**Overhead gantry manipulator with two vertical axes**

**Who needs it and why**
- Plants that load machines, unload them and stack long, heavy workpieces on pallets.
- One handling arm makes the machine wait for the pallet. They want two vertical arms, each with its own gripper, working in one cell at different places at once.

**Work and reach**
- Payload: 100 kg on each gripper.
- Work: 50 to 170 mm wide, 25 to 170 mm high, 250 mm or longer, lying on bearers 25 mm high.
- Each gripper covers 3.0 x 2.7 m while the other is parked. The two areas overlap by at least 2.0 m along the cell.
- Work is picked and set down with its underside 0.4 to 1.2 m above the floor.
- Speed: 1 m/s level, 0.5 m/s vertical.
- Return to a taught place within 0.5 mm in plan.

**Site**
- Space for all moving parts: 6.5 x 5.5 m, 4.5 m high.
- Free-standing on a concrete floor; 3.5 t at most without the cabinet.
- Supply: 400 V three-phase, air at 6 bar.
- Dry hall, light dust, two shifts.

**Safety**
- Controlled emergency stop to EN 60204-1, category 1.
- Work stays gripped and up if power or air fails.

**Business**
- 20 machines a year.
- Build cost: 75,000 euros at most, without the cabinet.
- Maker: a machine builder with its own steel fabrication and machining.
- No moulds, dies or casting patterns. Hours on the large portal mill are scarce.

## Design

**What the brief asks of the axes**

Two loads of 100 kg move at 1 m/s. I set the emergency stop at 6 m/s², so each grip must resist 100 x 6 = 600 N. Estimated masses are 427 kg for a bridge, 81 for a carriage and 101 for a ram with gripper.

**Two tools over one floor**

| Option | Verdict |
|---|---|
| Two gantries end to end | Their areas can't overlap by 2.0 m |
| One bridge, two carriages | Both tools always share one place along the cell |
| Two bridges on one pair of tracks | Chosen: independent, with overlap |

The second bridge is the first turned half a turn. One hand of bridge, carriage and ram then serves both. The rams hang on the outward faces, 235 from the bridge's middle. Buffer to buffer, a bridge travels 3,670 and a carriage 3,320. The bridges can't pass each other.

For height I compare a telescopic ram with a plain one. Raised by 1,100, the plain ram's head stands at 3.43 m and its chain at about 3.6 m. The hall allows 4.5 m, so the telescope's extra rails and drive aren't needed.

**A light frame that doesn't sag**

The beams are 260 x 140 x 8 tubes over a 5,100 span. With its loaded carriage at one end, one bridge puts 427/2 + 0.895 x 282 = 466 kg, or 4.6 kN, on a beam. At mid-span:

- Unbraced, it sags FL³/48EI = 3.0 mm.
- A 16 mm wall still gives 1.7 mm and adds about 240 kg a beam.
- Knee braces meet the beam 1,090 from each column's centre and cut the free span to 2,920. If they hold stiffly, the sag is 0.6 mm, or about 1.0 with both bridges side by side. Each tube weighs about 10 kg.

The braces win on mass. Tie bars join the columns across the cell's ends.

The bridge is a 180 x 120 x 8 tube. The saddles' blocks sit at -75 and +275 from its middle, so the ram's weight at 235 falls between them.

**Straight seats without the portal mill**

Rails 5.2 m long need straight seats, but a welded tube may bow by 8 and twist by 2.

| Option | Verdict |
|---|---|
| Weld on thick pads and mill them | Long hours on the scarce mill |
| Bed flat bars in chocking resin | Chosen for cost |

After all welding, 9.5 mm bars are clamped to a straightedge and bedded in 0.5 to 10.5 mm of resin, then ground and drilled in line. Which machine grinds 5.48 m seats, and for how many hours, must be settled before release. Rail and rack screws pass through into the tube's 8 mm wall. Only the master rail of each pair has datum pins; the other is set parallel to it with a dial gauge.

**Racks and drives**

A rack lets both bridges' pinions run on the same track; belts driven from the beam's end would need a separate run for each bridge. All eight drives use one module 2 pinion with 30 teeth, pitch radius 31.8.

A bridge could be driven by one motor and a cross shaft. A 40 mm shaft 4.2 m long would twist by 0.8 mm at the rack under the 114 N m peak, so one end would lag the other at each hard start and stop. I fit a motor at each end and synchronise them electronically.

The X and Y motors give 4.8 N m, 12 at peak, through 10:1. Z has the same torque through 20:1. At 3,000 rpm these give 1.0 and 0.5 m/s.

| Axis | Needed | Available |
|---|---|---|
| X | (709 kg + about 310 for the rotors' inertia) x 6 = 6.1 kN | 7.16 kN peak, two motors |
| Y | 282 kg x 6 = 1.7 kN, plus the rotor | 3.58 kN peak |
| Z | 201 kg x 9.81 = 1.97 kN | 2.72 kN rated |
| Grip, along jaws | 600 N | 2 x 630 x 0.6 = 756 N on the linings alone |
| Grip, across jaws | 600 N | 2 x 630 = 1,260 N |

Peak torques at the reducers are 114 and 217 N m, within their 150 and 240. Z needs no counterbalance: its 8 N m brake holds 8 x 20 / 0.0318 = 5.0 kN at the rack, without losses.

The Y blocks carry an overhung ram. Its weight puts up to 3.1 kN on an outer block. A full stop along X, with all 201 kg taken at the work's height, adds about 10 kN, as the blocks nearer the ram take 125/175 of it. The blocks are rated at 38.7 kN.

**A grip that doesn't rely on friction to lift**

Hooks reach under the work in the height of the bearers and carry its weight. Two 40 mm cylinders only press the jaws, and a pinion between two racks centres the work. The linings close to 34; the hooks' tips open to 200. A closed-centre valve and a non-return fitting trap the cylinders' air when power or air fails; how long it grips despite leaks must be measured.

Along the jaws only friction holds the work, and 756 N is just 1.26 times the need, with dry work. Before release the cylinders must grow to 50 mm bore with 20 mm rods, for 2 x 990 x 0.6 = 1,188 N, about twice the need, and fingers, jaw rails and the room beside slides, hoses and tie bars must be worked out again for their higher force, weight and size. The model doesn't have this grip yet: it still has the 40 mm cylinders, with the fingers and jaw rails made for them.

**How the pieces are made**

| Pieces | Material | Process and what it asks |
|---|---|---|
| Columns, beams, bridges, ties, braces, rams | S235 tube | Sawn, drilled, welded: stock sections, straight or mitred ends; the rams' rail seats milled and ground |
| Base plates, column heads, gussets, ram heads | S235 plate | Plasma-cut: flat outlines; screw holes drilled afterwards |
| X and Y rail and rack pads | S235 bright flat | Sawn, drilled and ground on their beds |
| Saddles, drive plates | S235 | Milled plates |
| Carriage plates, guide boxes, gripper bodies | Aluminium 6061-T6 | Milled; light, because they travel |
| Trays | S235 sheet, 2 mm | Laser-cut and folded |
| Tow arms, tray brackets | S355 | Laser-cut; brackets bent once |
| Fingers, jaw slides | 42CrMo4 | Milled, rack teeth with a form cutter; hooks hardened |

At 20 a year none of these needs a mould, die or pattern. Rails, racks, pinions, reducers, motors, cylinders, chains, sensors and buffers are bought.

**Cables and oil**

Two of the columns carry base connectors. Cables climb inside them, run through the beams and leave at mid-beam into the X chains. Y and Z chains follow. Chains are bought for full travel: 3,100, 4,100 and 1,600 long. Rails stay open in the dry hall, with wipers on the blocks. Felt pinions oil the racks; a lubricator on each carriage feeds Y and Z through both shifts.

**Assembly and service**

At a trial erection the braces are tacked in place on the levelled frame, then taken down, welded and painted. For the final build, level the columns, bolt in the tie bars, then set the beams on jack screws, shim and dowel them. Rails and racks go onto the beams and the braces are bolted back. Saddles, bridges, carriages and rams follow. Each guide box gets its motor side plate only after the ram, so the box takes its width from the ram; the front plate then closes it. A complete drive lifts out with its plate and pinion.

**Check against the brief**

- Payload: missed as yet. Y and Z thrust suffice on paper, but grip only with the larger cylinders; both to be tested. With a loaded carriage at one end, that side asks about 3.7 kN of a 3.58 kN motor, and the bridge's stiffness would have to pass on the rest. So the X stop must be reset to 5 m/s², which asks 3.1 kN.
- Area: met, 3.29 x 2.95 m with the other bridge parked at its outer limit switch; at the far end the buffers between the bridges then just touch. Overlap 2.21 m. Long work must also be kept clear of the tie bars near the cell's ends.
- Working height: met, 0.33 to 1.35 m at the hooks. At 1.2 m they can't rise over work more than 130 high, so the gripper must enter and leave along its length. The buyer must say whether there is room for that; if not, columns 50 longer clear it and still reach down to 0.38 m.
- Speed: met at rated motor speed.
- Work size: met; 193 clear above the hooks.
- Return within 0.5 mm: to be tested. Tooth and reducer play take about 0.23.
- Space: met, about 5.8 x 4.9 m and 3.6 m high, chains included.
- Mass: met on both estimates, 2.6 t in the specification and nearer 3.0 t by adding up the pieces. To be weighed.
- Supply and floor: supply met; 400 V, 6 bar. Four M20 anchors a column; their pull in a full stop is still to be calculated for the site's concrete.
- Dry hall and two shifts: oil and wipers are provided; the X felts still need an oil gun. The life of rails, racks and reducers must be worked out from the buyer's cycle.
- Stop and holding: to be tested on the first machine, also with a stop on the brakes alone and with oily work.
- Cost: not costed; pieces and hours must be priced before release. Bedded pads, stock sections, one hand of parts and one common pinion serve it.

Trade-offs I accept, save the buffers', which stay open:

- The tools come no nearer than 1,080 along the cell.
- A loaded bridge sags about 2 mm at mid-span, so heights must be taught in place.
- End buffers suit only 0.4 m/s. The X and Y limits trip at least 180 before them; the drives stop in an estimated 95, or 112 on X at 5 m/s², but the brakes alone need 120. Flags 60 shorter at both ends would trip the limits at about 120 and leave the brakes almost nothing. Against a failed limit, its circuit must be made fail-safe or the buffers larger.
- The buffers between bridges take 700 J. One loaded bridge brings 510 J; two meeting at full speed exceed them, so distance sensors must stop both, and need the same remedy.
- At bridge 1's outer end its chain runs past the tray.

design.py (build123d, millimetres) builds the pieces and their assembly, and ends with product, the parts list, where each made piece names the folder of its shop programs. Its other words: bodies: what moves as one, the first standing still; joins: how the copies of a body hold; joints: a tree, each at 0 in the pose drawn; stops: copies that meet at the end of a range; couples: gears, screws, belts and cables; cables: drawn only; order: each copy with the way it comes from, and how far; show: about six seconds of the product at work; stands: false if it is held, hung or bolted down; mounted: what a wall, door or bench holds; carries: the load of its use; yearly: how many are made in a year; spec: the ratings, loads, sizes and flows of such a product; drives: what moves each axis; tools: tool points with their payload; tolerances: datums, sizes and fits that matter, by piece. Part 1 of 4:

FILE: design.py
"""Four-column gantry manipulator: two bridges on shared rails, each with a carriage, a ram and a gripper."""
import math
from collections import defaultdict, namedtuple
from contextlib import contextmanager

from build123d import *


# ---------------------------------------------------------------- sizes
# Columns, ties and braces
SPAN_X, SPAN_Y = 5100, 4200
BASE, BASE_T, ANCHOR_PITCH, ANCHOR_HOLE = 500, 20, 440, 24  # M20 floor anchors
COLUMN, COLUMN_WALL, COLUMN_R, COLUMN_L = 200, 8, 16, 1435
GUSSET_T = 20
BASE_GUSSET = (145, 400, 25, 50)  # reach, height, flat at the top, flat at the toe
CAP_GUSSET = (95, 130, 20, 20)
CAP_L, CAP_W, CAP_T, OVERHANG = 460, 380, 20, 200
FOOT_L, FOOT_W, FOOT_T = 420, 360, 20
HEAD_BOLT_X, HEAD_BOLT_PITCH, HEAD_BOLT_Y = -10, 100, 156
# A beam is levelled on jack screws and set parallel in oversize holes; a shim pack at each bolt fills what the welded plates leave
HEAD_HOLE, JACK_PITCH, JACK_L, SHIM_T, SHIMS = 20, 200, 30, 3, {12: 35, 16: 50}
JOINT_W, JOINT_L, JOINT_PAD_T, JOINT_PLATE_T, JOINT_HOLES = 140, 200, 15, 12, (106, 160)
TIE, TIE_WALL, TIE_R, TIE_Z = 100, 4, 12, 1250
# A brace is fitted at the trial erection: its plates are bolted to column and levelled beam and the tube is tacked between them;
# then it is taken down, welded, painted and put back in the same place
BRACE, BRACE_WALL, BRACE_R, BRACE_Z, BRACE_ANGLE = 80, 4, 8, 915, 30
WAY_D, PLATE_WAY_D, LEAD_HOLE, VENT_D = 75, 85, 8, 6  # a motor plug passes beside the whole bundle; cable ways and vents
HAND_HOLE, HAND_HOLES, COVER, COVER_T, COVER_HOLES = 90, (-2200, -1200, -65, 1900), 126, 2, 108  # under the beams and in their feed ends
INLET_Z, INLET, INLET_HOOD, INLET_HOLES = 600, (120, 165, 40), (96, 132), (70, 148)  # size 48 B bulkhead housing
INLET_WINDOW, INLET_MODULES = (80, 120, 8), (42, 20)  # its panel cut-out and the pitch of its modules
JOINT_T = JOINT_PAD_T + JOINT_PLATE_T
CAP_Z = BASE_T + COLUMN_L
BEAM_Z = CAP_Z + CAP_T + SHIM_T + FOOT_T
BRACE_L = (BEAM_Z - JOINT_T - BRACE_Z) / math.sin(math.radians(BRACE_ANGLE))
BRACE_REACH = COLUMN / 2 + JOINT_T + BRACE_L * math.cos(math.radians(BRACE_ANGLE))

# Beams and bridges
END_CAP_T = 10
BEAM_L, BEAM_W, BEAM_H, BEAM_WALL, BEAM_R = SPAN_X + 2 * (OVERHANG - END_CAP_T), 260, 140, 8, 12
BRIDGE_L, BRIDGE_W, BRIDGE_H, BRIDGE_WALL, BRIDGE_R = 4500, 180, 120, BEAM_WALL, BEAM_R  # the wall holds the rails' M8 threads
BRIDGE_FOOT, BRIDGE_BOLTS, BRIDGE_WAY_Y = (260, 250, 20), (226, 95), 2200
GAUGE_PLAY = 10  # of the slots in each bridge foot, which take up the error between the two tracks
# The pads of beams and bridges aren't welded on thick and milled down. When all welding is done they are clamped to a
# straightedge and bedded in chocking resin, 0.5 to 10.5 thick, which takes up the tube's 8 of bow and 2 of twist. Then they are ground and drilled
# in line, and the screws of rails and racks go through them into the tube
PAD_T, BED_T, SEAT_STOCK, RAIL_PAD_Y, RACK_PAD_W = 15, 5.5, 0.5, (-14, 21), 25
# The master rail of a pair is pushed against a row of pins as it is screwed down. The second rail has no pins: it is set parallel
# within 0.02, screw by screw, with a dial gauge on one of the master's blocks
DATUM_PIN, DATUM_PITCH, DATUM_PROUD = 4, 480, 4.5
BED_SCREW = 45  # of rails and racks; it passes the tube's wall through the thickest bed
STRIP_T = PAD_T - BED_T

# Profile rails and their blocks: size 30 on the axes, size 25 with a long block on the jaws
Guide = namedtuple("Guide", "rail_w rail_h waist pitch screw sink height width length steel gap holes thread")
GUIDE = Guide(28, 26, 20.5, 80, 8, 12, 45, 60, 97.4, 70, 6, (40, 40), 10)
JAW_GUIDE = Guide(23, 22, 16.6, 60, 6, 9, 40, 48, 104.6, 78.6, 5.5, (50, 35), 8)
RAIL_W, RAIL_H, GUIDE_H, BLOCK_HOLES, BLOCK_PIN = GUIDE.rail_w, GUIDE.rail_h, GUIDE.height, GUIDE.holes[0], 8
X_RAIL_L, X_GAUGE = 5200, 190
Y_RAIL_L, Y_GAUGE, Y_RAIL_MID = 4160, 140, 150
Z_RAIL_L = 1680
DECK = PAD_T + GUIDE_H  # from a tube's face to the plate that rides on it

# Helical racks and pinions, module 2, 19 deg 31' 42"
MODULE, TOOTH_PITCH, PRESSURE_ANGLE, BACKLASH = 2, 20 / 3, 20, 0.2
RACK, RACK_SINK, RACK_HOLE_PITCH, RACK_HOLE_Y, RACK_PIN_END = 24, 7, 125, -14, 35
X_RACKS, Y_RACKS, Z_RACKS = (1000,) * 5 + (200,), (1000,) * 3 + (700, 200), (200, 700, 700)
Y_RACK_END, RACK_LINE = 2160, -16  # the pitch line lies this far from the middle of a bridge or ram
PINION_TEETH, PINION_HUB, PINION_L, PINION_LIFT = 30, 48, 50, 1
FELT_TEETH, FELT_BORE, FELT_COLLAR, FELT_OFFSET = 18, 12, 18, 102
FELT_WAY, FELT_HOLDER, FELT_HOLDER_HOLES, FELT_STUD = 44, (40, 100, 20), 86, 12  # a felt lifts out through its plate with its holder
SHAFT_D, SHOULDER_D, KEY, KEY_SEAT, KEYWAY_TOP = 32, 40, (10, 8, 40), 5, 19.3  # DIN 6885 key
WASHER_D, WASHER_T, WASHER_SINK = 42, 8, 22.6  # for ISO 10642 M10
HELIX = math.acos(MODULE * math.pi / TOOTH_PITCH)
PINION_R, FELT_R = (teeth * TOOTH_PITCH / (2 * math.pi) for teeth in (PINION_TEETH, FELT_TEETH))
FELT_IN = PINION_R - FELT_R  # a felt's axle is so much nearer the rack than its drive's

# Servo motors and planetary reducers
Motor = namedtuple("Motor", "name flange body length cap pilot circle screw shaft shaft_l bore rotor bearing brake")
Reducer = namedtuple("Reducer", "name flange body length adapter pilot circle ring hub stages motor")
XY_MOTOR = Motor("Motor", 155, 150, 170, 50, 130, 165, 10, 22, 55, 116, 66, 52, 30)  # IEC flange FF165
Z_MOTOR = Motor("Z motor", 100, 96, 150, 40, 95, 115, 8, 19, 40, 78, 44, 42, 30)  # IEC flange FF115
XY_REDUCER = Reducer("Reducer", 120, 118, 220, 35, 110, 130, 90, 40, ((10, 70, 36),), XY_MOTOR)  # a stage: ratio, place, width
Z_REDUCER = Reducer("Z reducer", 102, 94, 120, 30, 90, 120, 72, 32, ((4, 30, 16), (5, 56, 10)), Z_MOTOR)
FLANGE_T, PILOT_L, NOSE_D, NOSE_L, BEARING_W, PLANET_PIN = 15, 8, 78, 28, 12, 10
# Output bearings: two taper rollers 32008 back to back, C 53 kN, C0 71 kN. On Z the front one bears 6 kN at rated load and 20 kN at peak thrust
OUTPUT_BEARING, OUTPUT_BEARING_W, BEARING_SHOULDER = 68, 19, 60
SEAL_W, SEAL_WALL, SEAL_PRESS, SEAL_LIP = 7, 2, 0.15, 0.8  # DIN 3760 A 40 x 68 x 7; case and lip are tight by so much a side
END_SHIELD, ENCODER, ENCODER_SHAFT, CARRIER_T = 18, (56, 26), 10, 8
SOCKET, SOCKET_THREAD, PLUG_D, PLUG_L = 30, 23, 26, 45  # M23 connectors
DRIVE_PLATE, DRIVE_SLOTS, Z_DRIVE_PLATE, Z_DRIVE_SLOTS = (160, 216), (110, 184), (160, 110), (134, 60)
DRIVE_PLATE_T, SLOT_W, MESH_PLAY, NOSE_HOLE, LEAD_IN = 15, 11, 6, 92, 1
ADJUSTER, ADJUSTER_HOLES, ADJUSTER_GAP = (70, 18, 15), 46, 4
ADJUSTER_AT = DRIVE_PLATE[1] / 2 + ADJUSTER_GAP + ADJUSTER[1] / 2
SADDLE_T = 25
DRIVE_SEAT = DECK + SADDLE_T + DRIVE_PLATE_T  # from a tube's face to the reducer's flange
FELT_TOP = GUIDE_H + SADDLE_T - PINION_LIFT  # from a felt's underside to its holder

# Saddle; a bridge's x points away from the other bridge
SADDLE_X, SADDLE_W = (-130, 340), 296
X_BLOCKS, X_DRIVE, X_FLAGS = (-75, 275), 255, {-1: -20, 1: 200}
BEAM_TOP = BEAM_Z + BEAM_H
SADDLE_Z = BEAM_TOP + DECK
BRIDGE_Z = SADDLE_Z + SADDLE_T + SHIM_T + BRIDGE_FOOT[2]

# Carriage; z = 0 is the top of its plate
CARRIAGE_T, CARRIAGE_IN, CARRIAGE_Y, TAIL_X, TAIL_Y = SADDLE_T, -108, 115, 150, 305
Y_BLOCKS, Y_DRIVE = (-50, 125), 220
RAM_X, RAM, RAM_WALL, RAM_R = 235, 100, 10, 12
RAM_GROOVE, RAM_GROOVE_DEPTH = (-RAIL_W / 2, RAIL_W / 2 + 4), 2.5  # a rail's seat; the wall toward the rack is its datum
BOX_H, BACK_T, SIDE_T, FRONT_T, FRONT_GAP, BOX_SCREWS = 325, SADDLE_T, 15, 12, 22, (50, 125, 200, 275)
RIB_T, RIB_Y, RIB_TOE, RIB_FLAT, RIB_WINDOWS = 12, 86, (-105, 60), 45, ((30, 155, 55), (5, 60, 70))
RIB_SCREWS, RIB_FEET, SIDE_FEET, BACK_FEET, BACK_DOWELS = (30, 160, 295), (-70, 70), (150, 280), (-65, 0, 65), (-35, 35)
Z_BLOCKS, Z_DRIVE, WINDOW_PLAY, WINDOW_R = (55, 250), 240, 4, 6
HOSE_WAY, HOSE_WAY_D, HOSE_PITCH = (160, -60, 125), 25, 8
RAM_SEAT = RAM / 2 - RAM_GROOVE_DEPTH
BOX_Y = RAM_SEAT + GUIDE_H + SIDE_T
BACK_X = RAM_X - RAM / 2 - DECK - BACK_T
SIDE_X = (BACK_X + BACK_T, RAM_X + RAM / 2 + FRONT_GAP)
CARRIAGE_OUT = SIDE_X[1] + FRONT_T
CARRIAGE_Z = BRIDGE_Z + BRIDGE_H + DECK + CARRIAGE_T
PINION_OFF = RACK_LINE + PINION_R

# Ram and gripper; z = 0 is the underside of the ram's foot
RAM_FOOT_T, RAM_HEAD_X, RAM_HEAD_T, RAM_HEAD_NOTCH, RAM_WAY_D = 20, (-145, 55), 20, (44, 20, 5), 36
RAM_L = RAM_FOOT_T + Z_RAIL_L
LUG, LUG_Y, LUG_HOLES = (44, 34, 45), 20, 20
DOG, DOG_HOLES, DOGS = (50, 70, 10), 30, (330, 1600)  # they trip the Z limits 48 before the lower stop and 33 before the upper
RAM_OUTLET_Z = 70
# The gripper takes work 40 to 190 wide, 20 to 190 high and 200 or more long, that lies on bearers 25 high.
GRIP_BODY, GRIP_BOLTS, GRIP_DOWEL = (102, 210, 72), ((34, -12), (12, -34)), (26, 18)
CYLINDER, CYLINDER_Z, CYLINDER_HOLES = (154, 120, 54), -37, (54, 54)  # the size that bore and stroke ask
PISTON_D, PISTON_L, PISTON_AT, ROD_D, ROD_PITCH, JAW_STROKE = 40, 14, -65, 16, 88, 110
ROD_PLATE, ROD_PLATE_GAP, ROD_PLATE_HOLES, PORT_PITCH = (12, 116, 46), 4, (22, 44), 124
JAW, JAW_X, JAW_TOP = (50, 230, 15), 77, 25
FINGER_T, FINGER_X, FINGER_END, FINGER_FACE, FINGER_R, HOOK, HOOK_LEAD = 20, 62, -340, 30, 8, (40, 20), (5, 3)
FINGER_SCREWS, FINGER_HEAD_SCREWS = (-160, -190), (41, 82)
JAW_PAD, JAW_PAD_SCREWS, LINING_T = (120, 80, 10), (26, 46, 66), 3  # heights count from the hook
SLIDE_X, SLIDE_Y, SLIDE_T, SLIDE_EAR_Y, JAW_RAIL_L, JAW_BLOCK_AT = 46, (-122, 120), 15, 25, 220, (26.5, 65)
JAW_MODULE, JAW_TEETH, JAW_BACKLASH, JAW_PINION_W, SLIDE_GAPS = 1.5, 20, 0.08, 12, range(-25, 4)
POST_D, POST_SPIGOT, POST_JOURNAL, POST_THREAD, POST_PLAY, POST_CHAMFER = 24, (14, 5), 14, 20, 0.04, 0.4
CLIP_GROOVE, CLIP_GROOVE_W, CLIP_D, CLIP_T = 12, 1.35, 23, 1.3  # DIN 6799 12
EYE_D, EYE_L, EYE_Y, EYE_TILT, EYE_AIM = 18, 70, 70, 45, 15  # the beam meets the work EYE_AIM above the hook
HOLDER, HOLDER_EYE, HOLDER_HOLES = (16, 44, 32), 17, 32
JAW_Y = CYLINDER[0] / 2 + ROD_PLATE_GAP + ROD_PLATE[0]
JAW_PINION_R = JAW_MODULE * JAW_TEETH / 2
JAW_RAIL_MID = SLIDE_Y[1] - JAW_RAIL_L / 2
SLIDE_Z = -GRIP_BODY[2] - JAW_GUIDE.height
FINGER_TOP, HOOK_Z = SLIDE_Z - SLIDE_T, FINGER_END + HOOK[1]
EYE_Z = HOOK_Z + EYE_AIM + (EYE_Y - FINGER_FACE + JAW_PAD[2] + LINING_T) * math.tan(math.radians(EYE_TILT))

# Stops and sensors. The X and Y limits trip 180 or more before the buffers. From 1 m/s the drives stop in 95 and the brakes alone in 120,
# so an end buffer, good for 40 J, meets only an axis that creeps or is jogged, at 0.4 m/s at most.
BUFFER_D, BUFFER_H, BUFFER_STUD, BUFFER_PLATE = 40, 30, 12, 2
STOP, STOP_PAD_L, STOP_Y, STOP_EYE, STOP_HOLES = (50, 60, 80), 170, 18, 57, (26, 34)
STRIKER_FLATS, X_STRIKER, Y_STRIKER, STRIKER_STUD = 41, 55, 140, 30  # they meet a buffer's whole face while the gripper is 20 off the frame
# Between the bridges, under the trays: each bridge watches the other's plate, and stops both when the buffers are 300 from it and closing fast.
# The two buffers take 700 J, one loaded bridge at 1 m/s being 510 J; squeezed by all their 30 they leave 6 between the trays
BUMPER, BUMPER_WALL, BUMPER_R, BUMPER_X, BUMPER_Y = 80, 4, 8, (-285, 60), 1840
BUMPER_PLATE, BUMPER_PLATE_MID, BUMPER_PAD, GAP_SENSOR_AT = (140, 90, 12), 25, (80, 40), (-60, 1770)
# The pads' straightedge is set off the tube's side at its three sensors, so that a flag passes each at 2, within 1.1
SENSOR_RAIL, SENSOR_RAIL_HOLES, SENSOR_PITCH, SENSOR_DROP = (270, 20, 6), 250, 11, 30
SENSOR, SENSOR_TAIL, LEAD_DROP = (18, 30, 10), 8, 25
X_SENSOR_RAILS, Y_SENSOR_RAILS = (-2180, -1390, 1615, 2390), (-1980, 1800)
X_SENSORS = {-1: ((0, 9), (1, 0), (2, -9)), 1: ((1, 9), (2, 0), (3, -8))}  # limit, origin, limit: rail and hole
Y_SENSORS = ((0, 9), (1, -9), (1, -6))
Z_SENSORS = ((-15, 255, 1), (15, 285, 1), (0, 100, -1))  # y, z and which way up
FLAG_BLADE, FLAG_LEG, FLAG_T, FLAG_HOLES = 22, 30, 6, 16
X_BLADE, Y_BLADE, Y_FLAG_LEGS = (-150, 150), (-405, 255), (-95, 72)  # a blade covers its limit until the buffer is squeezed

# Trays and energy chains
TRAY_W, TRAY_H, TRAY_T, TRAY_OFF, TRAY_HOLES, X_TRAY_MID = 170, 20, 2, 112, 146, -65
X_TRAYS, X_BRACKETS = ((0, 1210), (1210, 2180), (2180, 2680)), (240, 1210, 2180, 2600)  # the first joint lies under the chain
Y_TRAYS, Y_BRACKETS = ((0, 1610), (1610, 1980)), (0, 805, 1610, 1900)
BRACKET_W, BRACKET_H, BRACKET_T, BRACKET_R, BRACKET_HOLES, BRACKET_SCREW = 60, 52, 6, 10, 30, 40
CHANNEL_X, CHANNEL_W, CHANNEL_Z = (-2200, -900), 60, 30
Chain = namedtuple("Chain", "width height radius run back")
X_CHAIN, Y_CHAIN, Z_CHAIN = Chain(130, 90, 100, 1070, 270), Chain(130, 90, 100, 1700, 270), Chain(85, 50, 75, 650, 450)
CHAIN_WALL, CHAIN_SKIN, CHAIN_PLAY, CHAIN_END, CHAIN_HOLES, Z_CHAIN_HOLES = 6, 2, 0.5, 20, 90, (50, 110)
X_CHAIN_START, Y_CHAIN_START, Z_CHAIN_X, CHAIN_SEAM = 68, 1970, 220, 1.5
TOW_T, TOW_W, TOW_X, TOW_SCREWS, Y_TOW_SCREWS = 12, 40, 152, (70, 120), ((-92, 0), (-92, 45))
SLEEVE, SLEEVE_WALL, SLEEVE_R, SLEEVE_L, SLEEVE_HOLES = (100, 60), 3, 6, 390, (20, 125)
SLEEVE_Z = BOX_H + BUFFER_H + RAM_HEAD_T + Z_CHAIN.back - Z_CHAIN.run
SLEEVE_OPEN, SLEEVE_CUT = BOX_H - SLEEVE_Z, 14  # above the box the sleeve is an open channel
Z_CHAIN_Y = -BOX_Y - SLEEVE[1] + SLEEVE_WALL
Z_CHAIN_END = (Z_CHAIN_X - RAM_X, Z_CHAIN_Y + Z_CHAIN.height / 2 + 2 * Z_CHAIN.radius)
X_FLOOR = SADDLE_Z + SADDLE_T + TOW_T - 2 * X_CHAIN.radius - BEAM_Z
Y_FLOOR = CARRIAGE_Z + TOW_T - 2 * Y_CHAIN.radius - BRIDGE_Z

# I/O boxes, valve, lubricator, earth lugs and lines
HUB, HUB_HOLES, HUB_PITCH, HUB_PLUG, BRIDGE_HUB_Y, CARRIAGE_HUB = (130, 30, 22), 118, 13, (10, 25), 1700, (5, -10)
VALVE, VALVE_COIL, VALVE_HOLES, VALVE_PITCH, VALVE_AT = (130, 18, 30), 26, 118, 13, (-10, -50)
OILER, OILER_AT, OILER_PITCH, FITTING, SILENCER, PRESSURE_SWITCH = (56, 90), (45, 42), 22, (12, 14), (8, 12), (12, 26)
EARTH_PALM, EARTH_BARREL, COLUMN_EARTH, SADDLE_EARTH, CARRIAGE_EARTH = (18, 12, 1.5), (7, 22), (35, 420), (320, 128), (-70, 125)
BUSH_PRESS = 0.6  # a push-in rubber bush is so much wider than its hole
POWER_D, SIGNAL_D, AIR_D, HOSE_D, LEAD_D, EARTH_D = 10, 7, 8, 6, 4, 5
CABLE_SHEATH, AIR_HOSE, EARTH_SHEATH = "#55585c plastic", "#3d5a80 plastic", "#6f9a2c plastic"

# Ratings: each motor's torque, the load of each gripper in kg, and the air's pressure
RATED_NM, PEAK_NM, PAYLOAD, AIR_BAR = 4.8, 12, 100, 6

BRIDGE_AT, CARRIAGE_AT = {-1: -240, 1: 420}, 622
X_END, Y_END, Z_STROKE = 2140, 1660, 1100
BRIDGE_GAP = BUMPER_PAD[1] - 2 * BUMPER_X[0]
RAM_Z = BOX_H + BUFFER_H - RAM_L
LUG_Z = -CARRIAGE_T - BUFFER_H - Z_STROKE - RAM_Z - LUG[0] / 2
X_MOUTH = {s: s * (X_TRAY_MID - x) + X_CHAIN_START + X_CHAIN.run - X_CHAIN.back for s, x in BRIDGE_AT.items()}
Y_TRAY_X = -BRIDGE_W / 2 - TRAY_OFF
Y_MOUTH = Y_CHAIN_START - Y_CHAIN.run + Y_CHAIN.back - CARRIAGE_AT

# Standard parts
PITCH = {3: 0.5, 4: 0.7, 5: 0.8, 6: 1, 8: 1.25, 10: 1.5, 12: 1.75, 16: 2, 18: 1}
CLEARANCE = {3: 3.4, 4: 4.5, 5: 5.5, 6: 6.6, 8: 9, 10: 11, 12: 13.5, 16: 17.5}
COUNTERBORE = {3: 6, 5: 10, 6: 11, 8: 14, 10: 18}
CAP_HEAD = {3: (5.5, 2.5), 4: (7, 3), 5: (8.5, 4), 6: (10, 5), 8: (13, 6), 10: (16, 8), 12: (18, 10)}  # diameter, key
BUTTON_HEAD = {5: (9.5, 2.75, 3), 6: (10.5, 3.3, 4)}  # diameter, height, key
FLAT_WASHER = {10: (10.5, 20, 2), 12: (13, 24, 2.5), 16: (17, 30, 3)}

# ---------------------------------------------------------------- hole tables
PX, NX, PY, NY, UP, DOWN = (1, 0, 0), (-1, 0, 0), (0, 1, 0), (0, -1, 0), (0, 0, 1), (0, 0, -1)
LOW, HIGH = (Align.CENTER, Align.CENTER, Align.MIN), (Align.CENTER, Align.CENTER, Align.MAX)
SIDES = (-1, 1)
# Like holes in one face. kind: "pass" for a screw, "tap", "ream" or "plain"; out: the face's normal; sink: a counterbore's depth
Row = namedtuple("Row", "kind size depth out at sink blind", defaults=(0, False))


def spaced(pitch, count=2, middle=0):
    return [middle + pitch * (k - (count - 1) / 2) for k in range(count)]


def grid(xs, ys, zs):
    listed = lambda v: v if isinstance(v, (list, tuple)) else [v]
    return [(x, y, z) for x in listed(xs) for y in listed(ys) for z in listed(zs)]


def four(pitches, z, x=0, y=0):
    return grid(spaced(pitches[0], 2, x), spaced(pitches[1], 2, y), z)


def on_circle(circle, z):
    return four((circle / math.sqrt(2),) * 2, z)


def pairs(middles, pitch):
    return [v for middle in middles for v in spaced(pitch, 2, middle)]


def both_ways(places, middle=0):
    return sorted({middle + s * v for v in places for s in SIDES})


def rail_stations(length, middle=0, guide=GUIDE):
    return spaced(guide.pitch, math.ceil(length / guide.pitch), middle)


def half_turn(places, z):
    """These places, and those half a turn from them."""
    return [(s * x, s * y, z) for s in SIDES for x, y, *_ in places]


def rack_starts(lengths):
    return [(sum(lengths[:k]), length) for k, length in enumerate(lengths)]


def rack_screws(lengths):
    return [start + RACK_HOLE_PITCH * (k + 0.5) for start, length in rack_starts(lengths) for k in range(round(length / RACK_HOLE_PITCH))]


def rack_pins(lengths):
    return [start + x for start, length in rack_starts(lengths) for x in (RACK_PIN_END, length - RACK_PIN_END)]


def sensor_places(rails, sensors):
    return [rails[rail] + hole * SENSOR_PITCH for rail, hole in sensors]


def lead_entries(side):
    """Where the X sensors' leads enter a beam; above the channel they first run to its end."""
    return [CHANNEL_X[0] + 30 if side > 0 and x < CHANNEL_X[1] else x for x in sensor_places(X_SENSOR_RAILS, X_SENSORS[side])]


def rail_holes(length, guide=GUIDE):
    return {"screws": Row("pass", guide.screw, guide.rail_h, UP, grid(rail_stations(length, 0, guide), 0, guide.rail_h), guide.sink)}


def block_holes(guide):
    return {"screws": Row("tap", guide.screw, guide.thread, UP, four(guide.holes, guide.height))}


def rack_holes(length):
    return {"screws": Row("pass", 6, RACK, UP, grid(rack_screws([length]), RACK_HOLE_Y, RACK), RACK_SINK),
            "pins": Row("ream", 6, RACK, UP, grid(rack_pins([length]), RACK_HOLE_Y, RACK))}


def rail_pad_holes(rail, master=True):
    pins = spaced(DATUM_PITCH, math.ceil(rail / DATUM_PITCH)) if master else []
    return {"rail": Row("pass", 8, STRIP_T, UP, grid(rail_stations(rail), 0, STRIP_T)),
            "datum": Row("ream", DATUM_PIN, STRIP_T, UP, grid(pins, (RAIL_W + DATUM_PIN) / 2, STRIP_T))}


def rack_pad_holes(racks):
    """The ram's pad is welded on and tapped; the others lie on a bed."""
    kind, thickness = ("tap", PAD_T) if racks is Z_RACKS else ("pass", STRIP_T)
    centred = lambda places: [x - sum(racks) / 2 for x in places]
    return {"rack": Row(kind, 6, thickness, UP, grid(centred(rack_screws(racks)), 0, thickness)),
            "pins": Row("ream", 6, thickness, UP, grid(centred(rack_pins(racks)), 0, thickness))}


def head_places(pitch, count, z):
    return grid(spaced(pitch, count, HEAD_BOLT_X), spaced(2 * HEAD_BOLT_Y), z)


def hand_holes(xs, z, wall, out):
    return {"hand holes": Row("plain", HAND_HOLE, wall, out, grid(xs, 0, z)),
            "covers": Row("tap", 5, wall, out, grid(pairs(xs, COVER_HOLES), spaced(COVER_HOLES), z))}


def stud_holes(out, places):
    return Row("tap", 10, STRIKER_STUD / 2 + 3, out, places, blind=True)


def beam_holes(side):
    outer, front, rail_z = side * BEAM_W / 2, -BEAM_W / 2, BEAM_H - SENSOR_DROP
    bracket_z = X_FLOOR - TRAY_T - BRACKET_T + BRACKET_SCREW
    return {"brackets": Row("tap", 6, BEAM_WALL, (0, side, 0), grid(pairs(both_ways(X_BRACKETS, X_TRAY_MID), BRACKET_HOLES), outer, bracket_z)),
            "sensor rails": Row("tap", 5, BEAM_WALL, NY, grid(pairs(X_SENSOR_RAILS, SENSOR_RAIL_HOLES), front, rail_z)),
            "leads": Row("plain", LEAD_HOLE, BEAM_WALL, NY, grid(lead_entries(side), front, rail_z - LEAD_DROP)),
            "rails": Row("tap", 8, BEAM_WALL, UP, grid(rail_stations(X_RAIL_L), spaced(X_GAUGE), BEAM_H)),
            "racks": Row("tap", 6, BEAM_WALL, UP, grid([x - sum(X_RACKS) / 2 for x in rack_screws(X_RACKS)], RACK_HOLE_Y - PINION_R, BEAM_H)),
            **hand_holes(HAND_HOLES, 0, BEAM_WALL, DOWN),
            "inlet": Row("plain", WAY_D, BEAM_WALL, DOWN, [(-SPAN_X / 2, 0, 0)]),
            "outlet": Row("plain", WAY_D, BEAM_WALL, (0, side, 0), [(X_TRAY_MID, outer, X_FLOOR + X_CHAIN.height / 2)])}


def tray_holes(span, brackets, anchor):
    inside = lambda places: [x for x in places if span[0] < x < span[1]]
    return {"brackets": Row("pass", 5, TRAY_T, UP, grid([inside(spaced(BRACKET_HOLES, 2, x))[0] for x in brackets if span[0] <= x <= span[1]], spaced(TRAY_HOLES), TRAY_T)),
            "chain": Row("pass", 6, TRAY_T, UP, grid(inside([anchor]), spaced(CHAIN_HOLES), TRAY_T))}


def chain_holes(chain):
    ends = {"fixed": (CHAIN_END, 0), "towed": (chain.run - chain.back + CHAIN_END, 2 * chain.radius)}
    rows = {name: Row("pass", 6, CHAIN_WALL, UP, grid(x, spaced(CHAIN_HOLES), z + CHAIN_WALL)) for name, (x, z) in ends.items()}
    return rows | {"access": Row("plain", 12, CHAIN_WALL, UP, [p for x, z in ends.values() for p in grid(x, spaced(CHAIN_HOLES), z + chain.height)])}


def tow_arm_holes(mouth):
    return {"saddle": Row("pass", 8, TOW_T, UP, grid(TOW_X, TOW_SCREWS, TOW_T)),
            "chain": Row("tap", 6, TOW_T, UP, grid(mouth + CHAIN_END, spaced(CHAIN_HOLES, 2, BEAM_W / 2 + TRAY_OFF), TOW_T))}


def drive_plate_holes(reducer):
    return {"reducer": Row("pass", 8, DRIVE_PLATE_T, DOWN, on_circle(reducer.circle, 0), 8.5)}


def reducer_holes(reducer):
    return {"plate": Row("tap", 8, FLANGE_T, DOWN, on_circle(reducer.circle, 0)),
            "motor": Row("tap", reducer.motor.screw, 20, UP, on_circle(reducer.motor.circle, reducer.length))}


def clamp_holes(reducer):
    """The screw across the slit of a reducer's input clamp."""
    x, z = reducer.motor.shaft / 2 + 6.5, reducer.length - 16
    return {"screw": Row("pass", 5, reducer.hub, PY, [(x, reducer.hub, z)], reducer.hub - 6), "thread": Row("tap", 5, 14, PY, [(x, -1, z)])}


def motor_holes(motor):
    """The upright motors have angled sockets that point at the flange; those of the Z motor point straight out."""
    if motor is Z_MOTOR:
        sockets = Row("tap", SOCKET_THREAD, 8, NX, grid(-motor.body / 2 - 12, 0, (motor.length - 60, motor.length - 20)))
    else:
        sockets = Row("tap", SOCKET_THREAD, 8, DOWN, grid(-motor.body / 2 - 20, spaced(40), motor.length - 50))
    return {"flange": Row("pass", motor.screw, FLANGE_T, UP, on_circle(motor.circle, FLANGE_T)), "sockets": sockets}


def side_plate_holes(side):
    """Drawn as seen from outside the box, y up."""
    x = lambda places: [-side * v for v in places]
    return {"blocks": Row("pass", 8, SIDE_T, UP, grid(x(spaced(BLOCK_HOLES, 2, RAM_X)), pairs(Z_BLOCKS, BLOCK_HOLES), SIDE_T), 8),
            "sleeve": Row("tap", 6, SIDE_T, UP, grid(Z_CHAIN_X, [SLEEVE_Z + z for z in SLEEVE_HOLES], SIDE_T) if side < 0 else []),
            "hoses": Row("plain", HOSE_WAY_D, SIDE_T, UP, grid(HOSE_WAY[0], HOSE_WAY[2], SIDE_T) if side < 0 else []),
            "back": Row("tap", 6, 15, (side, 0, 0), grid(x(SIDE_X[:1]), BOX_SCREWS, SIDE_T / 2), blind=True),
            "front": Row("tap", 6, 17, (-side, 0, 0), grid(x(SIDE_X[1:]), BOX_SCREWS, SIDE_T / 2), blind=True),
            "base": Row("tap", 8, 17, NY, grid(x(SIDE_FEET), 0, SIDE_T / 2), blind=True)}


BASE_ROWS = {"anchors": Row("plain", ANCHOR_HOLE, BASE_T, UP, four((ANCHOR_PITCH,) * 2, BASE_T))}
# The dowel holes of column heads, bridge feet, back plates and racks are drilled and reamed through both pieces once these are aligned
CAP_ROWS = {"bolts": Row("tap", 16, CAP_T, UP, head_places(HEAD_BOLT_PITCH, 4, CAP_T)),
            "pins": Row("ream", 12, CAP_T, UP, head_places(0, 1, CAP_T))}
FOOT_ROWS = {"bolts": Row("plain", HEAD_HOLE, FOOT_T, UP, head_places(HEAD_BOLT_PITCH, 4, FOOT_T)),
             "jacks": Row("tap", 12, FOOT_T, UP, head_places(JACK_PITCH, 2, FOOT_T)),
             "pins": Row("ream", 12, FOOT_T, UP, head_places(0, 1, FOOT_T))}
FEED_CAP_ROWS = hand_holes([0], END_CAP_T, END_CAP_T, UP)
COVER_ROWS = {"screws": Row("pass", 5, COVER_T, UP, four((COVER_HOLES,) * 2, COVER_T))}
FEED_COLUMN_ROWS = {"inlet": Row("tap", 6, COLUMN_WALL, PX, grid(COLUMN / 2, spaced(INLET_HOLES[0]), spaced(INLET_HOLES[1], 2, INLET_Z - BASE_T))),
                    "earth": Row("tap", 6, COLUMN_WALL, PX, [(COLUMN / 2, COLUMN_EARTH[0], COLUMN_EARTH[1] - BASE_T)])}
COLUMN_ROWS = {"vent": Row("plain", VENT_D, COLUMN_WALL, NX, [(-COLUMN / 2, 0, INLET_Z - BASE_T)])}
TIE_ROWS = {"vent": Row("plain", VENT_D, TIE_WALL, DOWN, [(0, 0, -TIE / 2)])}
BRACE_ROWS = {"vent": Row("plain", VENT_D, BRACE_WALL, DOWN, [(BRACE, 0, -BRACE / 2)])}
INLET_ROWS = {"screws": Row("pass", 6, 5, UP, four(INLET_HOLES, 5))}
JOINT_PAD_ROWS = {"screws": Row("tap", 12, JOINT_PAD_T, UP, four(JOINT_HOLES, JOINT_PAD_T))}
JOINT_PLATE_ROWS = {"screws": Row("pass", 12, JOINT_PLATE_T, UP, four(JOINT_HOLES, JOINT_PLATE_T))}
BEDS = {"X rail bed": (BEAM_L, RAIL_PAD_Y, rail_pad_holes(X_RAIL_L)["rail"]), "X rack bed": (BEAM_L, spaced(RACK_PAD_W), rack_pad_holes(X_RACKS)["rack"]),
        "Y rail bed": (Y_RAIL_L, RAIL_PAD_Y, rail_pad_holes(Y_RAIL_L)["rail"]), "Y rack bed": (sum(Y_RACKS), spaced(RACK_PAD_W), rack_pad_holes(Y_RACKS)["rack"])}
STOP_PAD_ROWS = {"stop": Row("tap", 10, PAD_T, UP, four(STOP_HOLES, PAD_T, STOP[0] / 2))}
STOP_ROWS = {"screws": Row("pass", 10, STOP[2], UP, four(STOP_HOLES, STOP[2], STOP[0] / 2)),
             "buffer": Row("tap", 8, 16, NX, [(0, 0, STOP_EYE)], blind=True)}
SENSOR_RAIL_ROWS = {"screws": Row("pass", 5, SENSOR_RAIL[2], UP, grid(spaced(SENSOR_RAIL_HOLES), 0, SENSOR_RAIL[2])),
                    "sensors": Row("tap", 3, SENSOR_RAIL[2], UP, grid(spaced(SENSOR_PITCH, 20), 0, SENSOR_RAIL[2]))}
SENSOR_ROWS = {"screws": Row("pass", 3, SENSOR[2], UP, grid(spaced(SENSOR_PITCH), 0, SENSOR[2]), 3)}
X_FLAG_ROWS, Y_FLAG_ROWS = ({"screws": Row("pass", 5, FLAG_T, UP, grid(pairs([-y for y in legs], FLAG_HOLES), 0, FLAG_T))} for legs in ([0], Y_FLAG_LEGS))
STRIKER_ROWS = {"stud": stud_holes(DOWN, [(0, 0, 0)])}
FELT_HOLDER_ROWS = {"screws": Row("pass", 5, FELT_HOLDER[2], UP, grid(0, spaced(FELT_HOLDER_HOLES), FELT_HOLDER[2])),
                    "axle": Row("tap", 10, FELT_HOLDER[2], UP, [(0, -FELT_IN, FELT_HOLDER[2])])}
BRACKET_ROWS = {"wall": Row("pass", 6, BRACKET_T, PX, grid(BRACKET_T, spaced(BRACKET_HOLES), BRACKET_SCREW)),
                "tray": Row("tap", 5, BRACKET_T, UP, grid(spaced(TRAY_HOLES, 2, TRAY_OFF), spaced(BRACKET_HOLES), BRACKET_T))}
X_TRAY_ROWS = [tray_holes(span, X_BRACKETS, X_CHAIN_START + CHAIN_END) for span in X_TRAYS]
Y_TRAY_ROWS = [tray_holes(span, Y_BRACKETS, Y_CHAIN_START - CHAIN_END) for span in Y_TRAYS]
BRIDGE_BOLT_XY = (spaced(BRIDGE_BOLTS[0]), spaced(BRIDGE_BOLTS[1], 3))
BRIDGE_PINS = [(s * BRIDGE_BOLTS[0] / 2, s * BRIDGE_BOLTS[1] / 2) for s in SIDES]
BRIDGE_FOOT_ROWS = {"pins": Row("ream", 10, BRIDGE_FOOT[2], UP, [(*p, BRIDGE_FOOT[2]) for p in BRIDGE_PINS])}
SADDLE_ROWS = {"blocks": Row("pass", 8, SADDLE_T, UP, grid(pairs(X_BLOCKS, BLOCK_HOLES), pairs(spaced(X_GAUGE), BLOCK_HOLES), SADDLE_T), 8.5),
               "bridge": Row("tap", 12, SADDLE_T, UP, grid(*BRIDGE_BOLT_XY, SADDLE_T)),
               "pins": Row("ream", 10, SADDLE_T, UP, [(*p, SADDLE_T) for p in BRIDGE_PINS]),
               "drive plate": Row("tap", 10, SADDLE_T, UP, four(DRIVE_SLOTS, SADDLE_T, X_DRIVE)),
               "felt holder": Row("tap", 5, 12, UP, grid(X_DRIVE - FELT_OFFSET, spaced(FELT_HOLDER_HOLES), SADDLE_T), blind=True),
               **{f"block datum {s}": Row("ream", BLOCK_PIN, SADDLE_T, UP, grid(X_BLOCKS, -s * (X_GAUGE - GUIDE.width - BLOCK_PIN) / 2, SADDLE_T)) for s in SIDES},
               **{f"striker {s}": stud_holes(PX, [(SADDLE_X[1], s * STOP_Y, SADDLE_T / 2)]) for s in SIDES},
               "adjuster": Row("tap", 6, 14, UP, grid(spaced(ADJUSTER_HOLES, 2, X_DRIVE), spaced(2 * ADJUSTER_AT), SADDLE_T), blind=True),
               "tow arm": Row("tap", 8, SADDLE_T, UP, grid(TOW_X, both_ways(TOW_SCREWS), SADDLE_T)),
               "earth": Row("tap", 6, 14, UP, [(*SADDLE_EARTH, SADDLE_T)], blind=True),
               "flag of bridge 1": Row("tap", 5, 12, PY, grid(spaced(FLAG_HOLES, 2, X_FLAGS[-1]), SADDLE_W / 2, SADDLE_T / 2), blind=True),
               "flag of bridge 2": Row("tap", 5, 12, NY, grid(spaced(FLAG_HOLES, 2, X_FLAGS[1]), -SADDLE_W / 2, SADDLE_T / 2), blind=True)}
BRIDGE_ROWS = {"brackets": Row("tap", 6, BRIDGE_WALL, NX, grid(-BRIDGE_W / 2, pairs(both_ways(Y_BRACKETS), BRACKET_HOLES), Y_FLOOR - TRAY_T - BRACKET_T + BRACKET_SCREW)),
               "rails": Row("tap", 8, BRIDGE_WALL, UP, grid(spaced(Y_GAUGE), rail_stations(Y_RAIL_L, Y_RAIL_MID), BRIDGE_H)),
               "racks": Row("tap", 6, BRIDGE_WALL, UP, grid(RACK_LINE + RACK_HOLE_Y, [Y_RACK_END - y for y in rack_screws(Y_RACKS)], BRIDGE_H)),
               "gap sensor": Row("tap", 5, BRIDGE_WALL, DOWN, grid(GAP_SENSOR_AT[0], spaced(HOLDER_HOLES, 2, GAP_SENSOR_AT[1]), 0)),
               "box": Row("tap", 4, BRIDGE_WALL, DOWN, grid(0, spaced(HUB_HOLES, 2, BRIDGE_HUB_Y), 0)),
               **{f"sensor rails {s}": Row("tap", 5, BRIDGE_WALL, (s, 0, 0), grid(s * BRIDGE_W / 2, pairs(Y_SENSOR_RAILS, SENSOR_RAIL_HOLES), BRIDGE_H - SENSOR_DROP)) for s in SIDES},
               **{f"way {s}": Row("plain", WAY_D, BRIDGE_WALL, (s, 0, 0), [(s * BRIDGE_W / 2, BRIDGE_WAY_Y, Y_FLOOR + Y_CHAIN.height / 2)]) for s in SIDES}}
BUMPER_ROWS = {"buffer": Row("tap", 12, BUMPER_PLATE[2], UP, [(0, 0, BUMPER_PLATE[2])])}
ADJUSTER_ROWS = {"screws": Row("pass", 6, ADJUSTER[2], UP, grid(spaced(ADJUSTER_HOLES), 0, ADJUSTER[2])),
                 "push": Row("tap", 6, ADJUSTER[1], PY, [(0, ADJUSTER[1] / 2, DRIVE_PLATE_T / 2)])}
CARRIAGE_ROWS = {"blocks": Row("pass", 8, CARRIAGE_T, UP, grid(pairs(spaced(Y_GAUGE), BLOCK_HOLES), pairs(Y_BLOCKS, BLOCK_HOLES), 0), 8.5),
                 "back": Row("pass", 8, CARRIAGE_T, DOWN, grid(BACK_X + BACK_T / 2, BACK_FEET, -CARRIAGE_T), 8.5),
                 **{f"side {s}": Row("pass", 8, CARRIAGE_T, DOWN, grid(SIDE_FEET, s * (BOX_Y - SIDE_T / 2), -CARRIAGE_T), 8.5) for s in SIDES},
                 "ribs": Row("pass", 6, CARRIAGE_T, DOWN, grid(RIB_FEET, spaced(2 * RIB_Y), -CARRIAGE_T), 7),
                 "pins": Row("ream", 8, CARRIAGE_T, UP, grid(BACK_X + BACK_T / 2, BACK_DOWELS, 0)),
                 "drive plate": Row("tap", 10, CARRIAGE_T, UP, four(DRIVE_SLOTS[::-1], 0, PINION_OFF, Y_DRIVE)),
                 "block datum": Row("ream", BLOCK_PIN, CARRIAGE_T, UP, grid((Y_GAUGE + GUIDE.width + BLOCK_PIN) / 2, Y_BLOCKS, 0)),
                 "lubricator": Row("tap", 10, CARRIAGE_T, UP, [(*OILER_AT, 0)]),
                 "felt holder": Row("tap", 5, 12, UP, grid(spaced(FELT_HOLDER_HOLES, 2, PINION_OFF), Y_DRIVE - FELT_OFFSET, 0), blind=True),
                 **{f"striker {end}": stud_holes((0, end, 0), [(STOP_Y, y, -CARRIAGE_T / 2)]) for end, y in zip(SIDES, (-CARRIAGE_Y, TAIL_Y))},
                 "adjuster": Row("tap", 6, 14, UP, grid(PINION_OFF + ADJUSTER_AT, spaced(ADJUSTER_HOLES, 2, Y_DRIVE), 0), blind=True),
                 "tow plate": Row("tap", 8, CARRIAGE_T, UP, [(*p, 0) for p in Y_TOW_SCREWS]),
                 "buffer": Row("tap", 8, CARRIAGE_T, UP, [(RAM_X - RAM / 2 - 28, LUG_Y, 0)]),
                 "earth": Row("tap", 6, 14, UP, [(*CARRIAGE_EARTH, 0)], blind=True),
                 "flag": Row("tap", 5, 12, NX, grid(CARRIAGE_IN, pairs(Y_FLAG_LEGS, FLAG_HOLES), -CARRIAGE_T / 2), blind=True),
                 "valve": Row("tap", 3, 12, UP, grid(spaced(VALVE_HOLES, 2, VALVE_AT[0]), VALVE_AT[1], 0), blind=True),
                 "I/O box": Row("tap", 4, 12, UP, grid(spaced(HUB_HOLES, 2, CARRIAGE_HUB[0]), CARRIAGE_HUB[1], 0), blind=True)}
# The back and front plates are drawn with x along the bridge, y up and z outward
BACK_ROWS = {**{f"side {s}": Row("pass", 6, BACK_T, DOWN, grid(s * (BOX_Y - SIDE_T / 2), BOX_SCREWS, 0), 7) for s in SIDES},
             "ribs": Row("pass", 6, BACK_T, UP, grid(spaced(2 * RIB_Y), RIB_SCREWS, BACK_T), 7),
             "drive plate": Row("tap", 10, BACK_T, UP, four(Z_DRIVE_SLOTS[::-1], BACK_T, PINION_OFF, Z_DRIVE)),
             "felt holder": Row("tap", 5, 12, DOWN, grid(spaced(FELT_HOLDER_HOLES, 2, PINION_OFF), Z_DRIVE - FELT_OFFSET, 0), blind=True),
             "hoses": Row("plain", HOSE_WAY_D, BACK_T, UP, [(*HOSE_WAY[1:], BACK_T)]),
             "base": Row("tap", 8, 17, NY, grid(BACK_FEET, 0, BACK_T / 2), blind=True),
             "pins": Row("ream", 8, 16, NY, grid(BACK_DOWELS, 0, BACK_T / 2), blind=True),
             "buffer": Row("tap", 8, 16, PY, [(0, BOX_H, BACK_T / 2)], blind=True)}
FRONT_ROWS = {"sides": Row("pass", 6, FRONT_T, UP, grid(spaced(2 * BOX_Y - SIDE_T), BOX_SCREWS, FRONT_T), 6),
              "sensors": Row("tap", 3, 7, DOWN, [p for y, z, _ in Z_SENSORS for p in grid(spaced(SENSOR_PITCH, 2, y), z, 0)], blind=True)}
RIB_ROWS = {"push": Row("tap", 6, RIB_T, UP, [(BACK_X - DRIVE_PLATE_T / 2, Z_DRIVE, RIB_T)]),
            "back": Row("tap", 6, 15, PX, grid(BACK_X, RIB_SCREWS, RIB_T / 2), blind=True),
            "base": Row("tap", 6, 15, NY, grid(RIB_FEET, 0, RIB_T / 2), blind=True)}
Y_TOW_ROWS = {"carriage": Row("pass", 8, TOW_T, UP, [(*p, TOW_T) for p in Y_TOW_SCREWS]),
              "chain": Row("tap", 6, TOW_T, UP, grid(spaced(CHAIN_HOLES, 2, Y_TRAY_X), Y_MOUTH - CHAIN_END, TOW_T))}
SLEEVE_ROWS = {"box": Row("pass", 6, SLEEVE_WALL, PY, grid(0, SLEEVE[1] / 2, SLEEVE_HOLES)),
               "access": Row("plain", 12, SLEEVE_WALL, NY, grid(0, -SLEEVE[1] / 2, SLEEVE_HOLES)),
               "chain": Row("pass", 5, SLEEVE_WALL, NY, grid(spaced(Z_CHAIN_HOLES[0]), -SLEEVE[1] / 2, CHAIN_END))}
Z_RUN_ROWS = {"sleeve": Row("tap", 5, CHAIN_WALL, DOWN, grid(CHAIN_END, spaced(Z_CHAIN_HOLES[0]), 0))}
Z_LOOP_ROWS = {"head": Row("pass", 6, CHAIN_WALL, PX, grid(Z_CHAIN.run - Z_CHAIN.back + CHAIN_WALL, spaced(Z_CHAIN_HOLES[1]), 2 * Z_CHAIN.radius + Z_CHAIN.height / 2))}
RAM_ROWS = {**{f"rail {s}": Row("tap", 8, RAM_WALL - RAM_GROOVE_DEPTH, (0, s, 0), grid(0, s * RAM_SEAT, rail_stations(Z_RAIL_L, RAM_L - Z_RAIL_L / 2))) for s in SIDES},
            **{f"hoses {s}": Row("plain", HOSE_WAY_D, RAM_WALL, (s, 0, 0), [(s * RAM / 2, 0, RAM_OUTLET_Z)]) for s in SIDES},
            "lug": Row("tap", 8, RAM_WALL, NX, grid(-RAM / 2, LUG_Y, spaced(LUG_HOLES, 2, LUG_Z))),
            "dogs": Row("tap", 5, RAM_WALL, PX, grid(RAM / 2, spaced(DOG_HOLES), DOGS))}
RAM_HEAD_ROWS = {"chain": Row("tap", 6, RAM_HEAD_T, UP, grid(spaced(Z_CHAIN_HOLES[1], 2, Z_CHAIN_END[0]), Z_CHAIN_END[1], RAM_HEAD_T))}
RAM_FOOT_ROWS = {"gripper": Row("tap", 10, RAM_FOOT_T, DOWN, half_turn(GRIP_BOLTS, 0)),
                 "pins": Row("ream", 8, RAM_FOOT_T, DOWN, half_turn([GRIP_DOWEL], 0))}
LUG_ROWS = {"screws": Row("pass", 8, LUG[2], UP, grid(spaced(LUG_HOLES), 0, LUG[2]), 9)}
DOG_ROWS = {"screws": Row("pass", 5, DOG[2], UP, grid(spaced(DOG_HOLES), 0, DOG[2]), 5.5)}

GRIP_ROWS = {"ram": Row("pass", 10, GRIP_BODY[2], DOWN, half_turn(GRIP_BOLTS, -GRIP_BODY[2]), 17),
             "pins": Row("ream", 8, 12, UP, half_turn([GRIP_DOWEL], 0), blind=True),
             "blocks": Row("pass", JAW_GUIDE.screw, GRIP_BODY[2], UP, half_turn(four(JAW_GUIDE.holes[::-1], 0, *JAW_BLOCK_AT), 0), 9),
             "post": Row("pass", 8, GRIP_BODY[2], UP, [(0, 0, 0)], 12),
             "spigot": Row("ream", POST_SPIGOT[0], POST_SPIGOT[1] + 2, DOWN, [(0, 0, -GRIP_BODY[2])], blind=True),
             **{f"cylinder {s}": Row("tap", 8, 15, (s, 0, 0), grid(s * GRIP_BODY[0] / 2, spaced(CYLINDER_HOLES[0]), spaced(CYLINDER_HOLES[1], 2, CYLINDER_Z)), blind=True) for s in SIDES}}
POST_ROWS = {"screw": Row("tap", 8, POST_THREAD, UP, [(0, 0, POST_SPIGOT[1])], blind=True)}
CYLINDER_ROWS = {"screws": Row("pass", 8, CYLINDER[2], UP, four(CYLINDER_HOLES, CYLINDER[2]), 11),
                 "ports": Row("tap", 5, 6, PY, grid(spaced(PORT_PITCH), CYLINDER[1] / 2, CYLINDER[2] / 2))}
SLIDE_ROWS = {"rail": Row("tap", JAW_GUIDE.screw, SLIDE_T, UP, grid(JAW_BLOCK_AT[0], rail_stations(JAW_RAIL_L, JAW_RAIL_MID, JAW_GUIDE), SLIDE_T)),
              "finger": Row("pass", 8, SLIDE_T, UP, grid(FINGER_X, FINGER_HEAD_SCREWS, SLIDE_T), 8.5)}
HOLDER_ROWS = {"screws": Row("pass", 5, HOLDER[2], UP, grid(0, spaced(HOLDER_HOLES), HOLDER[2])),
               "sensor": Row("tap", EYE_D, HOLDER[0], PX, [(HOLDER[0] / 2, 0, HOLDER_EYE)])}
ROD_ROWS = {"jaw": Row("tap", 8, ROD_PLATE[0], PX, grid(JAW_Y, spaced(ROD_PLATE_HOLES[1]), spaced(ROD_PLATE_HOLES[0], 2, CYLINDER[2] / 2)))}
# The jaw plate is drawn with y down and z outward
JAW_ROWS = {"rods": Row("pass", 8, JAW[2], UP, four(ROD_PLATE_HOLES, JAW[2], (GRIP_BODY[0] + CYLINDER[2]) / 2, -CYLINDER_Z), 8.5),
            "finger": Row("pass", 8, JAW[2], UP, grid(FINGER_X, [-z for z in FINGER_SCREWS], JAW[2]), 8.5)}
EYE_SEAT = Pos(EYE_Y, EYE_Z, FINGER_T) * Rot(0, 0, EYE_TILT)
FINGER_ROWS = {"jaw": Row("tap", 8, 17, PX, grid(JAW_Y, FINGER_SCREWS, FINGER_T / 2), blind=True),
               "slide": Row("tap", 8, 17, PY, grid(FINGER_HEAD_SCREWS, FINGER_TOP, FINGER_T / 2), blind=True),
               "pad": Row("tap", 6, 12, NX, grid(FINGER_FACE, [HOOK_Z + z for z in JAW_PAD_SCREWS], FINGER_T / 2), blind=True),
               "sensor": Row("tap", 5, FINGER_T, UP, [tuple((EYE_SEAT * Pos(0, y, 0)).position) for y in spaced(HOLDER_HOLES)])}
JAW_PAD_ROWS = {"screws": Row("pass", 6, JAW_PAD[2], UP, grid(0, JAW_PAD_SCREWS, JAW_PAD[2]), 6.5)}
HUB_ROWS = {"screws": Row("pass", 4, HUB[2], UP, grid(spaced(HUB_HOLES), 0, HUB[2])),
            "ports": Row("tap", 8, 7, UP, grid(spaced(HUB_PITCH, 8), 0, HUB[2]))}
VALVE_ROWS = {"screws": Row("pass", 3, VALVE[2], UP, grid(spaced(VALVE_HOLES), 0, VALVE[2]), 8),
              "ports": Row("tap", 5, 6, UP, grid(spaced(VALVE_PITCH, 8), 0, VALVE[2]))}  # supply, four outlets, two exhausts, gauge port of the closing side
OILER_ROWS = {"ports": Row("tap", 5, 6, UP, grid(spaced(OILER_PITCH), 0, OILER[1]))}


def hole_diameter(row):
    return CLEARANCE[row.size] if row.kind == "pass" else row.size


def core_depth(row):
    """A blind thread is drilled 2.5 pitches deeper than it is tapped."""
    return row.depth + 2.5 * PITCH[row.size]


def facing(origin, out, along=None):
    return Location(Plane(origin, x_dir=along, z_dir=out))


def drill(rows):
    """Cuts a table of holes into the piece that is being built."""
    for row in rows.values():
        if not row.at:
            continue
        with Locations(*[facing(p, row.out) for p in row.at]):
            if row.sink:
                CounterBoreHole(hole_diameter(row) / 2, COUNTERBORE[row.size] / 2, row.sink, row.depth)
            else:
                Hole(hole_diameter(row) / 2, row.depth)
            if row.blind and row.kind == "tap":
                Hole((row.size - PITCH[row.size]) / 2, core_depth(row))


def disc(diameter, z0, z1, mode=Mode.ADD):
    """A round step on the z axis of the piece that is being built."""
    with Locations((0, 0, z0)):
        Cylinder(diameter / 2, z1 - z0, align=LOW, mode=mode)


def patch(x0, x1, y0, y1, mode=Mode.ADD):
    """A rectangle between four edges in the sketch that is being drawn."""
    with Locations(((x0 + x1) / 2, (y0 + y1) / 2)):
        Rectangle(abs(x1 - x0), abs(y1 - y0), mode=mode)


def felt_way(y):
    """A felt's opening in the sketch that is being drawn, with room to draw it out of mesh."""
    with Locations((RACK_LINE + FELT_R + MESH_PLAY / 2, y)):
        SlotCenterToCenter(MESH_PLAY, FELT_WAY, mode=Mode.SUBTRACT)


def hollow_section(plane, width, height, wall, radius):
    with BuildSketch(plane) as section:
        RectangleRounded(width, height, radius)
        RectangleRounded(width - 2 * wall, height - 2 * wall, radius - wall, mode=Mode.SUBTRACT)
    return section.sketch


def hexagon(z, flats):
    with BuildSketch(Plane.XY.offset(z)) as outline:
        RegularPolygon(flats / 2, 6, major_radius=False)
    return outline.sketch


def rims(part, diameter):
    return part.edges().filter_by(GeomType.CIRCLE).filter_by(lambda e: abs(2 * e.radius - diameter) < 0.01).sort_by(Axis.Z)


# ---------------------------------------------------------------- made pieces: frame
def drilled_block(size, rows, at=(0, 0, 0)):
    with BuildPart() as block:
        with Locations(at):
            Box(*size, align=LOW)
        drill(rows)
    return block.part


def make_base_plate():
    return drilled_block((BASE, BASE, BASE_T), BASE_ROWS)


def gusset(reach, height, top, toe):
    with BuildPart() as plate:
        with BuildSketch():
            Polygon((0, 0), (reach, 0), (reach, toe), (top, height), (0, height), align=None)
        extrude(amount=GUSSET_T)
    return plate.part


def make_base_gusset():
    return gusset(*BASE_GUSSET)


def make_cap_gusset():
    return gusset(*CAP_GUSSET)


def make_column_tube(rows=COLUMN_ROWS):
    with BuildPart() as tube:
        extrude(hollow_section(Plane.XY, COLUMN, COLUMN, COLUMN_WALL, COLUMN_R), COLUMN_L)
        drill(rows)
    return tube.part


def make_feed_column_tube():
    with BuildPart() as tube:
        add(make_column_tube(FEED_COLUMN_ROWS))
        with BuildSketch(Plane.YZ.offset(COLUMN / 2)), Locations((0, INLET_Z - BASE_T)):
            RectangleRounded(*INLET_WINDOW)
        extrude(amount=-COLUMN_WALL, mode=Mode.SUBTRACT)
    return tube.part


def head_plate(length, width, thickness, rows):
    with BuildPart() as plate:
        with BuildSketch():
            patch(OVERHANG - length, OVERHANG, -width / 2, width / 2)
            Circle(PLATE_WAY_D / 2, mode=Mode.SUBTRACT)
        extrude(amount=thickness)
        drill(rows)
    return plate.part


def make_column_cap():
    return head_plate(CAP_L, CAP_W, CAP_T, CAP_ROWS)


def make_beam_foot():
    return head_plate(FOOT_L, FOOT_W, FOOT_T, FOOT_ROWS)


def make_joint_pad():
    return drilled_block((JOINT_W, JOINT_L, JOINT_PAD_T), JOINT_PAD_ROWS)


def make_joint_plate():
    return drilled_block((JOINT_W, JOINT_L, JOINT_PLATE_T), JOINT_PLATE_ROWS)


def make_tie_bar():
    with BuildPart() as tube:
        extrude(hollow_section(Plane.YZ, TIE, TIE, TIE_WALL, TIE_R), (SPAN_Y - COLUMN) / 2 - JOINT_T, both=True)
        drill(TIE_ROWS)
    return tube.part


def make_knee_brace():
    with BuildPart() as tube:
        extrude(hollow_section(Plane.YZ.offset(-BRACE), BRACE, BRACE, BRACE_WALL, BRACE_R), BRACE_L + 2 * BRACE)
        split(bisect_by=Plane((0, 0, 0), z_dir=Vector(PX).rotate(Axis.Y, BRACE_ANGLE)))
        split(bisect_by=Plane((BRACE_L, 0, 0), z_dir=Vector(DOWN).rotate(Axis.Y, BRACE_ANGLE)))
        drill(BRACE_ROWS)
    return tube.part


def long_beam(side):
    with BuildPart() as tube:
        extrude(hollow_section(Plane.YZ.shift_origin((0, 0, BEAM_H / 2)), BEAM_W, BEAM_H, BEAM_WALL, BEAM_R), BEAM_L / 2, both=True)
        drill(beam_holes(side))
    return tube.part


def make_near_beam():
    return long_beam(-1)


def make_far_beam():
    return long_beam(1)


def end_cap(width, height, radius):
    with BuildPart() as cap:
        with BuildSketch():
            RectangleRounded(width, height, radius)
        extrude(amount=END_CAP_T)
    return cap.part


def make_beam_end_cap():
    return end_cap(BEAM_W, BEAM_H, BEAM_R)


def make_feed_end_cap():
    with BuildPart() as cap:
        add(make_beam_end_cap())
        drill(FEED_CAP_ROWS)
    return cap.part


def make_hand_hole_cover():
    with BuildPart() as cover:
        with BuildSketch():
            RectangleRounded(COVER, COVER, 8)
        extrude(amount=COVER_T)
        drill(COVER_ROWS)
    return cover.part


def make_bridge_end_cap():
    return end_cap(BRIDGE_W, BRIDGE_H, BRIDGE_R)


def rail_pad(length, rail, master=True):
    return drilled_block((length, RAIL_PAD_Y[1] - RAIL_PAD_Y[0], STRIP_T), rail_pad_holes(rail, master), (0, sum(RAIL_PAD_Y) / 2, 0))


def make_x_rail_pad():
    return rail_pad(BEAM_L, X_RAIL_L)


def make_y_rail_pad():
    return rail_pad(Y_RAIL_L, Y_RAIL_L)


def make_x_second_rail_pad():
    return rail_pad(BEAM_L, X_RAIL_L, master=False)


def make_y_second_rail_pad():
    return rail_pad(Y_RAIL_L, Y_RAIL_L, master=False)


def make_x_rack_pad():
    return drilled_block((BEAM_L, RACK_PAD_W, STRIP_T), rack_pad_holes(X_RACKS))


def make_y_rack_pad():
    return drilled_block((sum(Y_RACKS), RACK_PAD_W, STRIP_T), rack_pad_holes(Y_RACKS))


def make_bed(length, edges, screws):
    """The resin under a pad, as it has set."""
    return drilled_block((length, edges[1] - edges[0], BED_T), {"screws": screws}, (0, sum(edges) / 2, 0))


def make_z_rack_pad():
    return drilled_block((sum(Z_RACKS), RACK_PAD_W, PAD_T), rack_pad_holes(Z_RACKS))
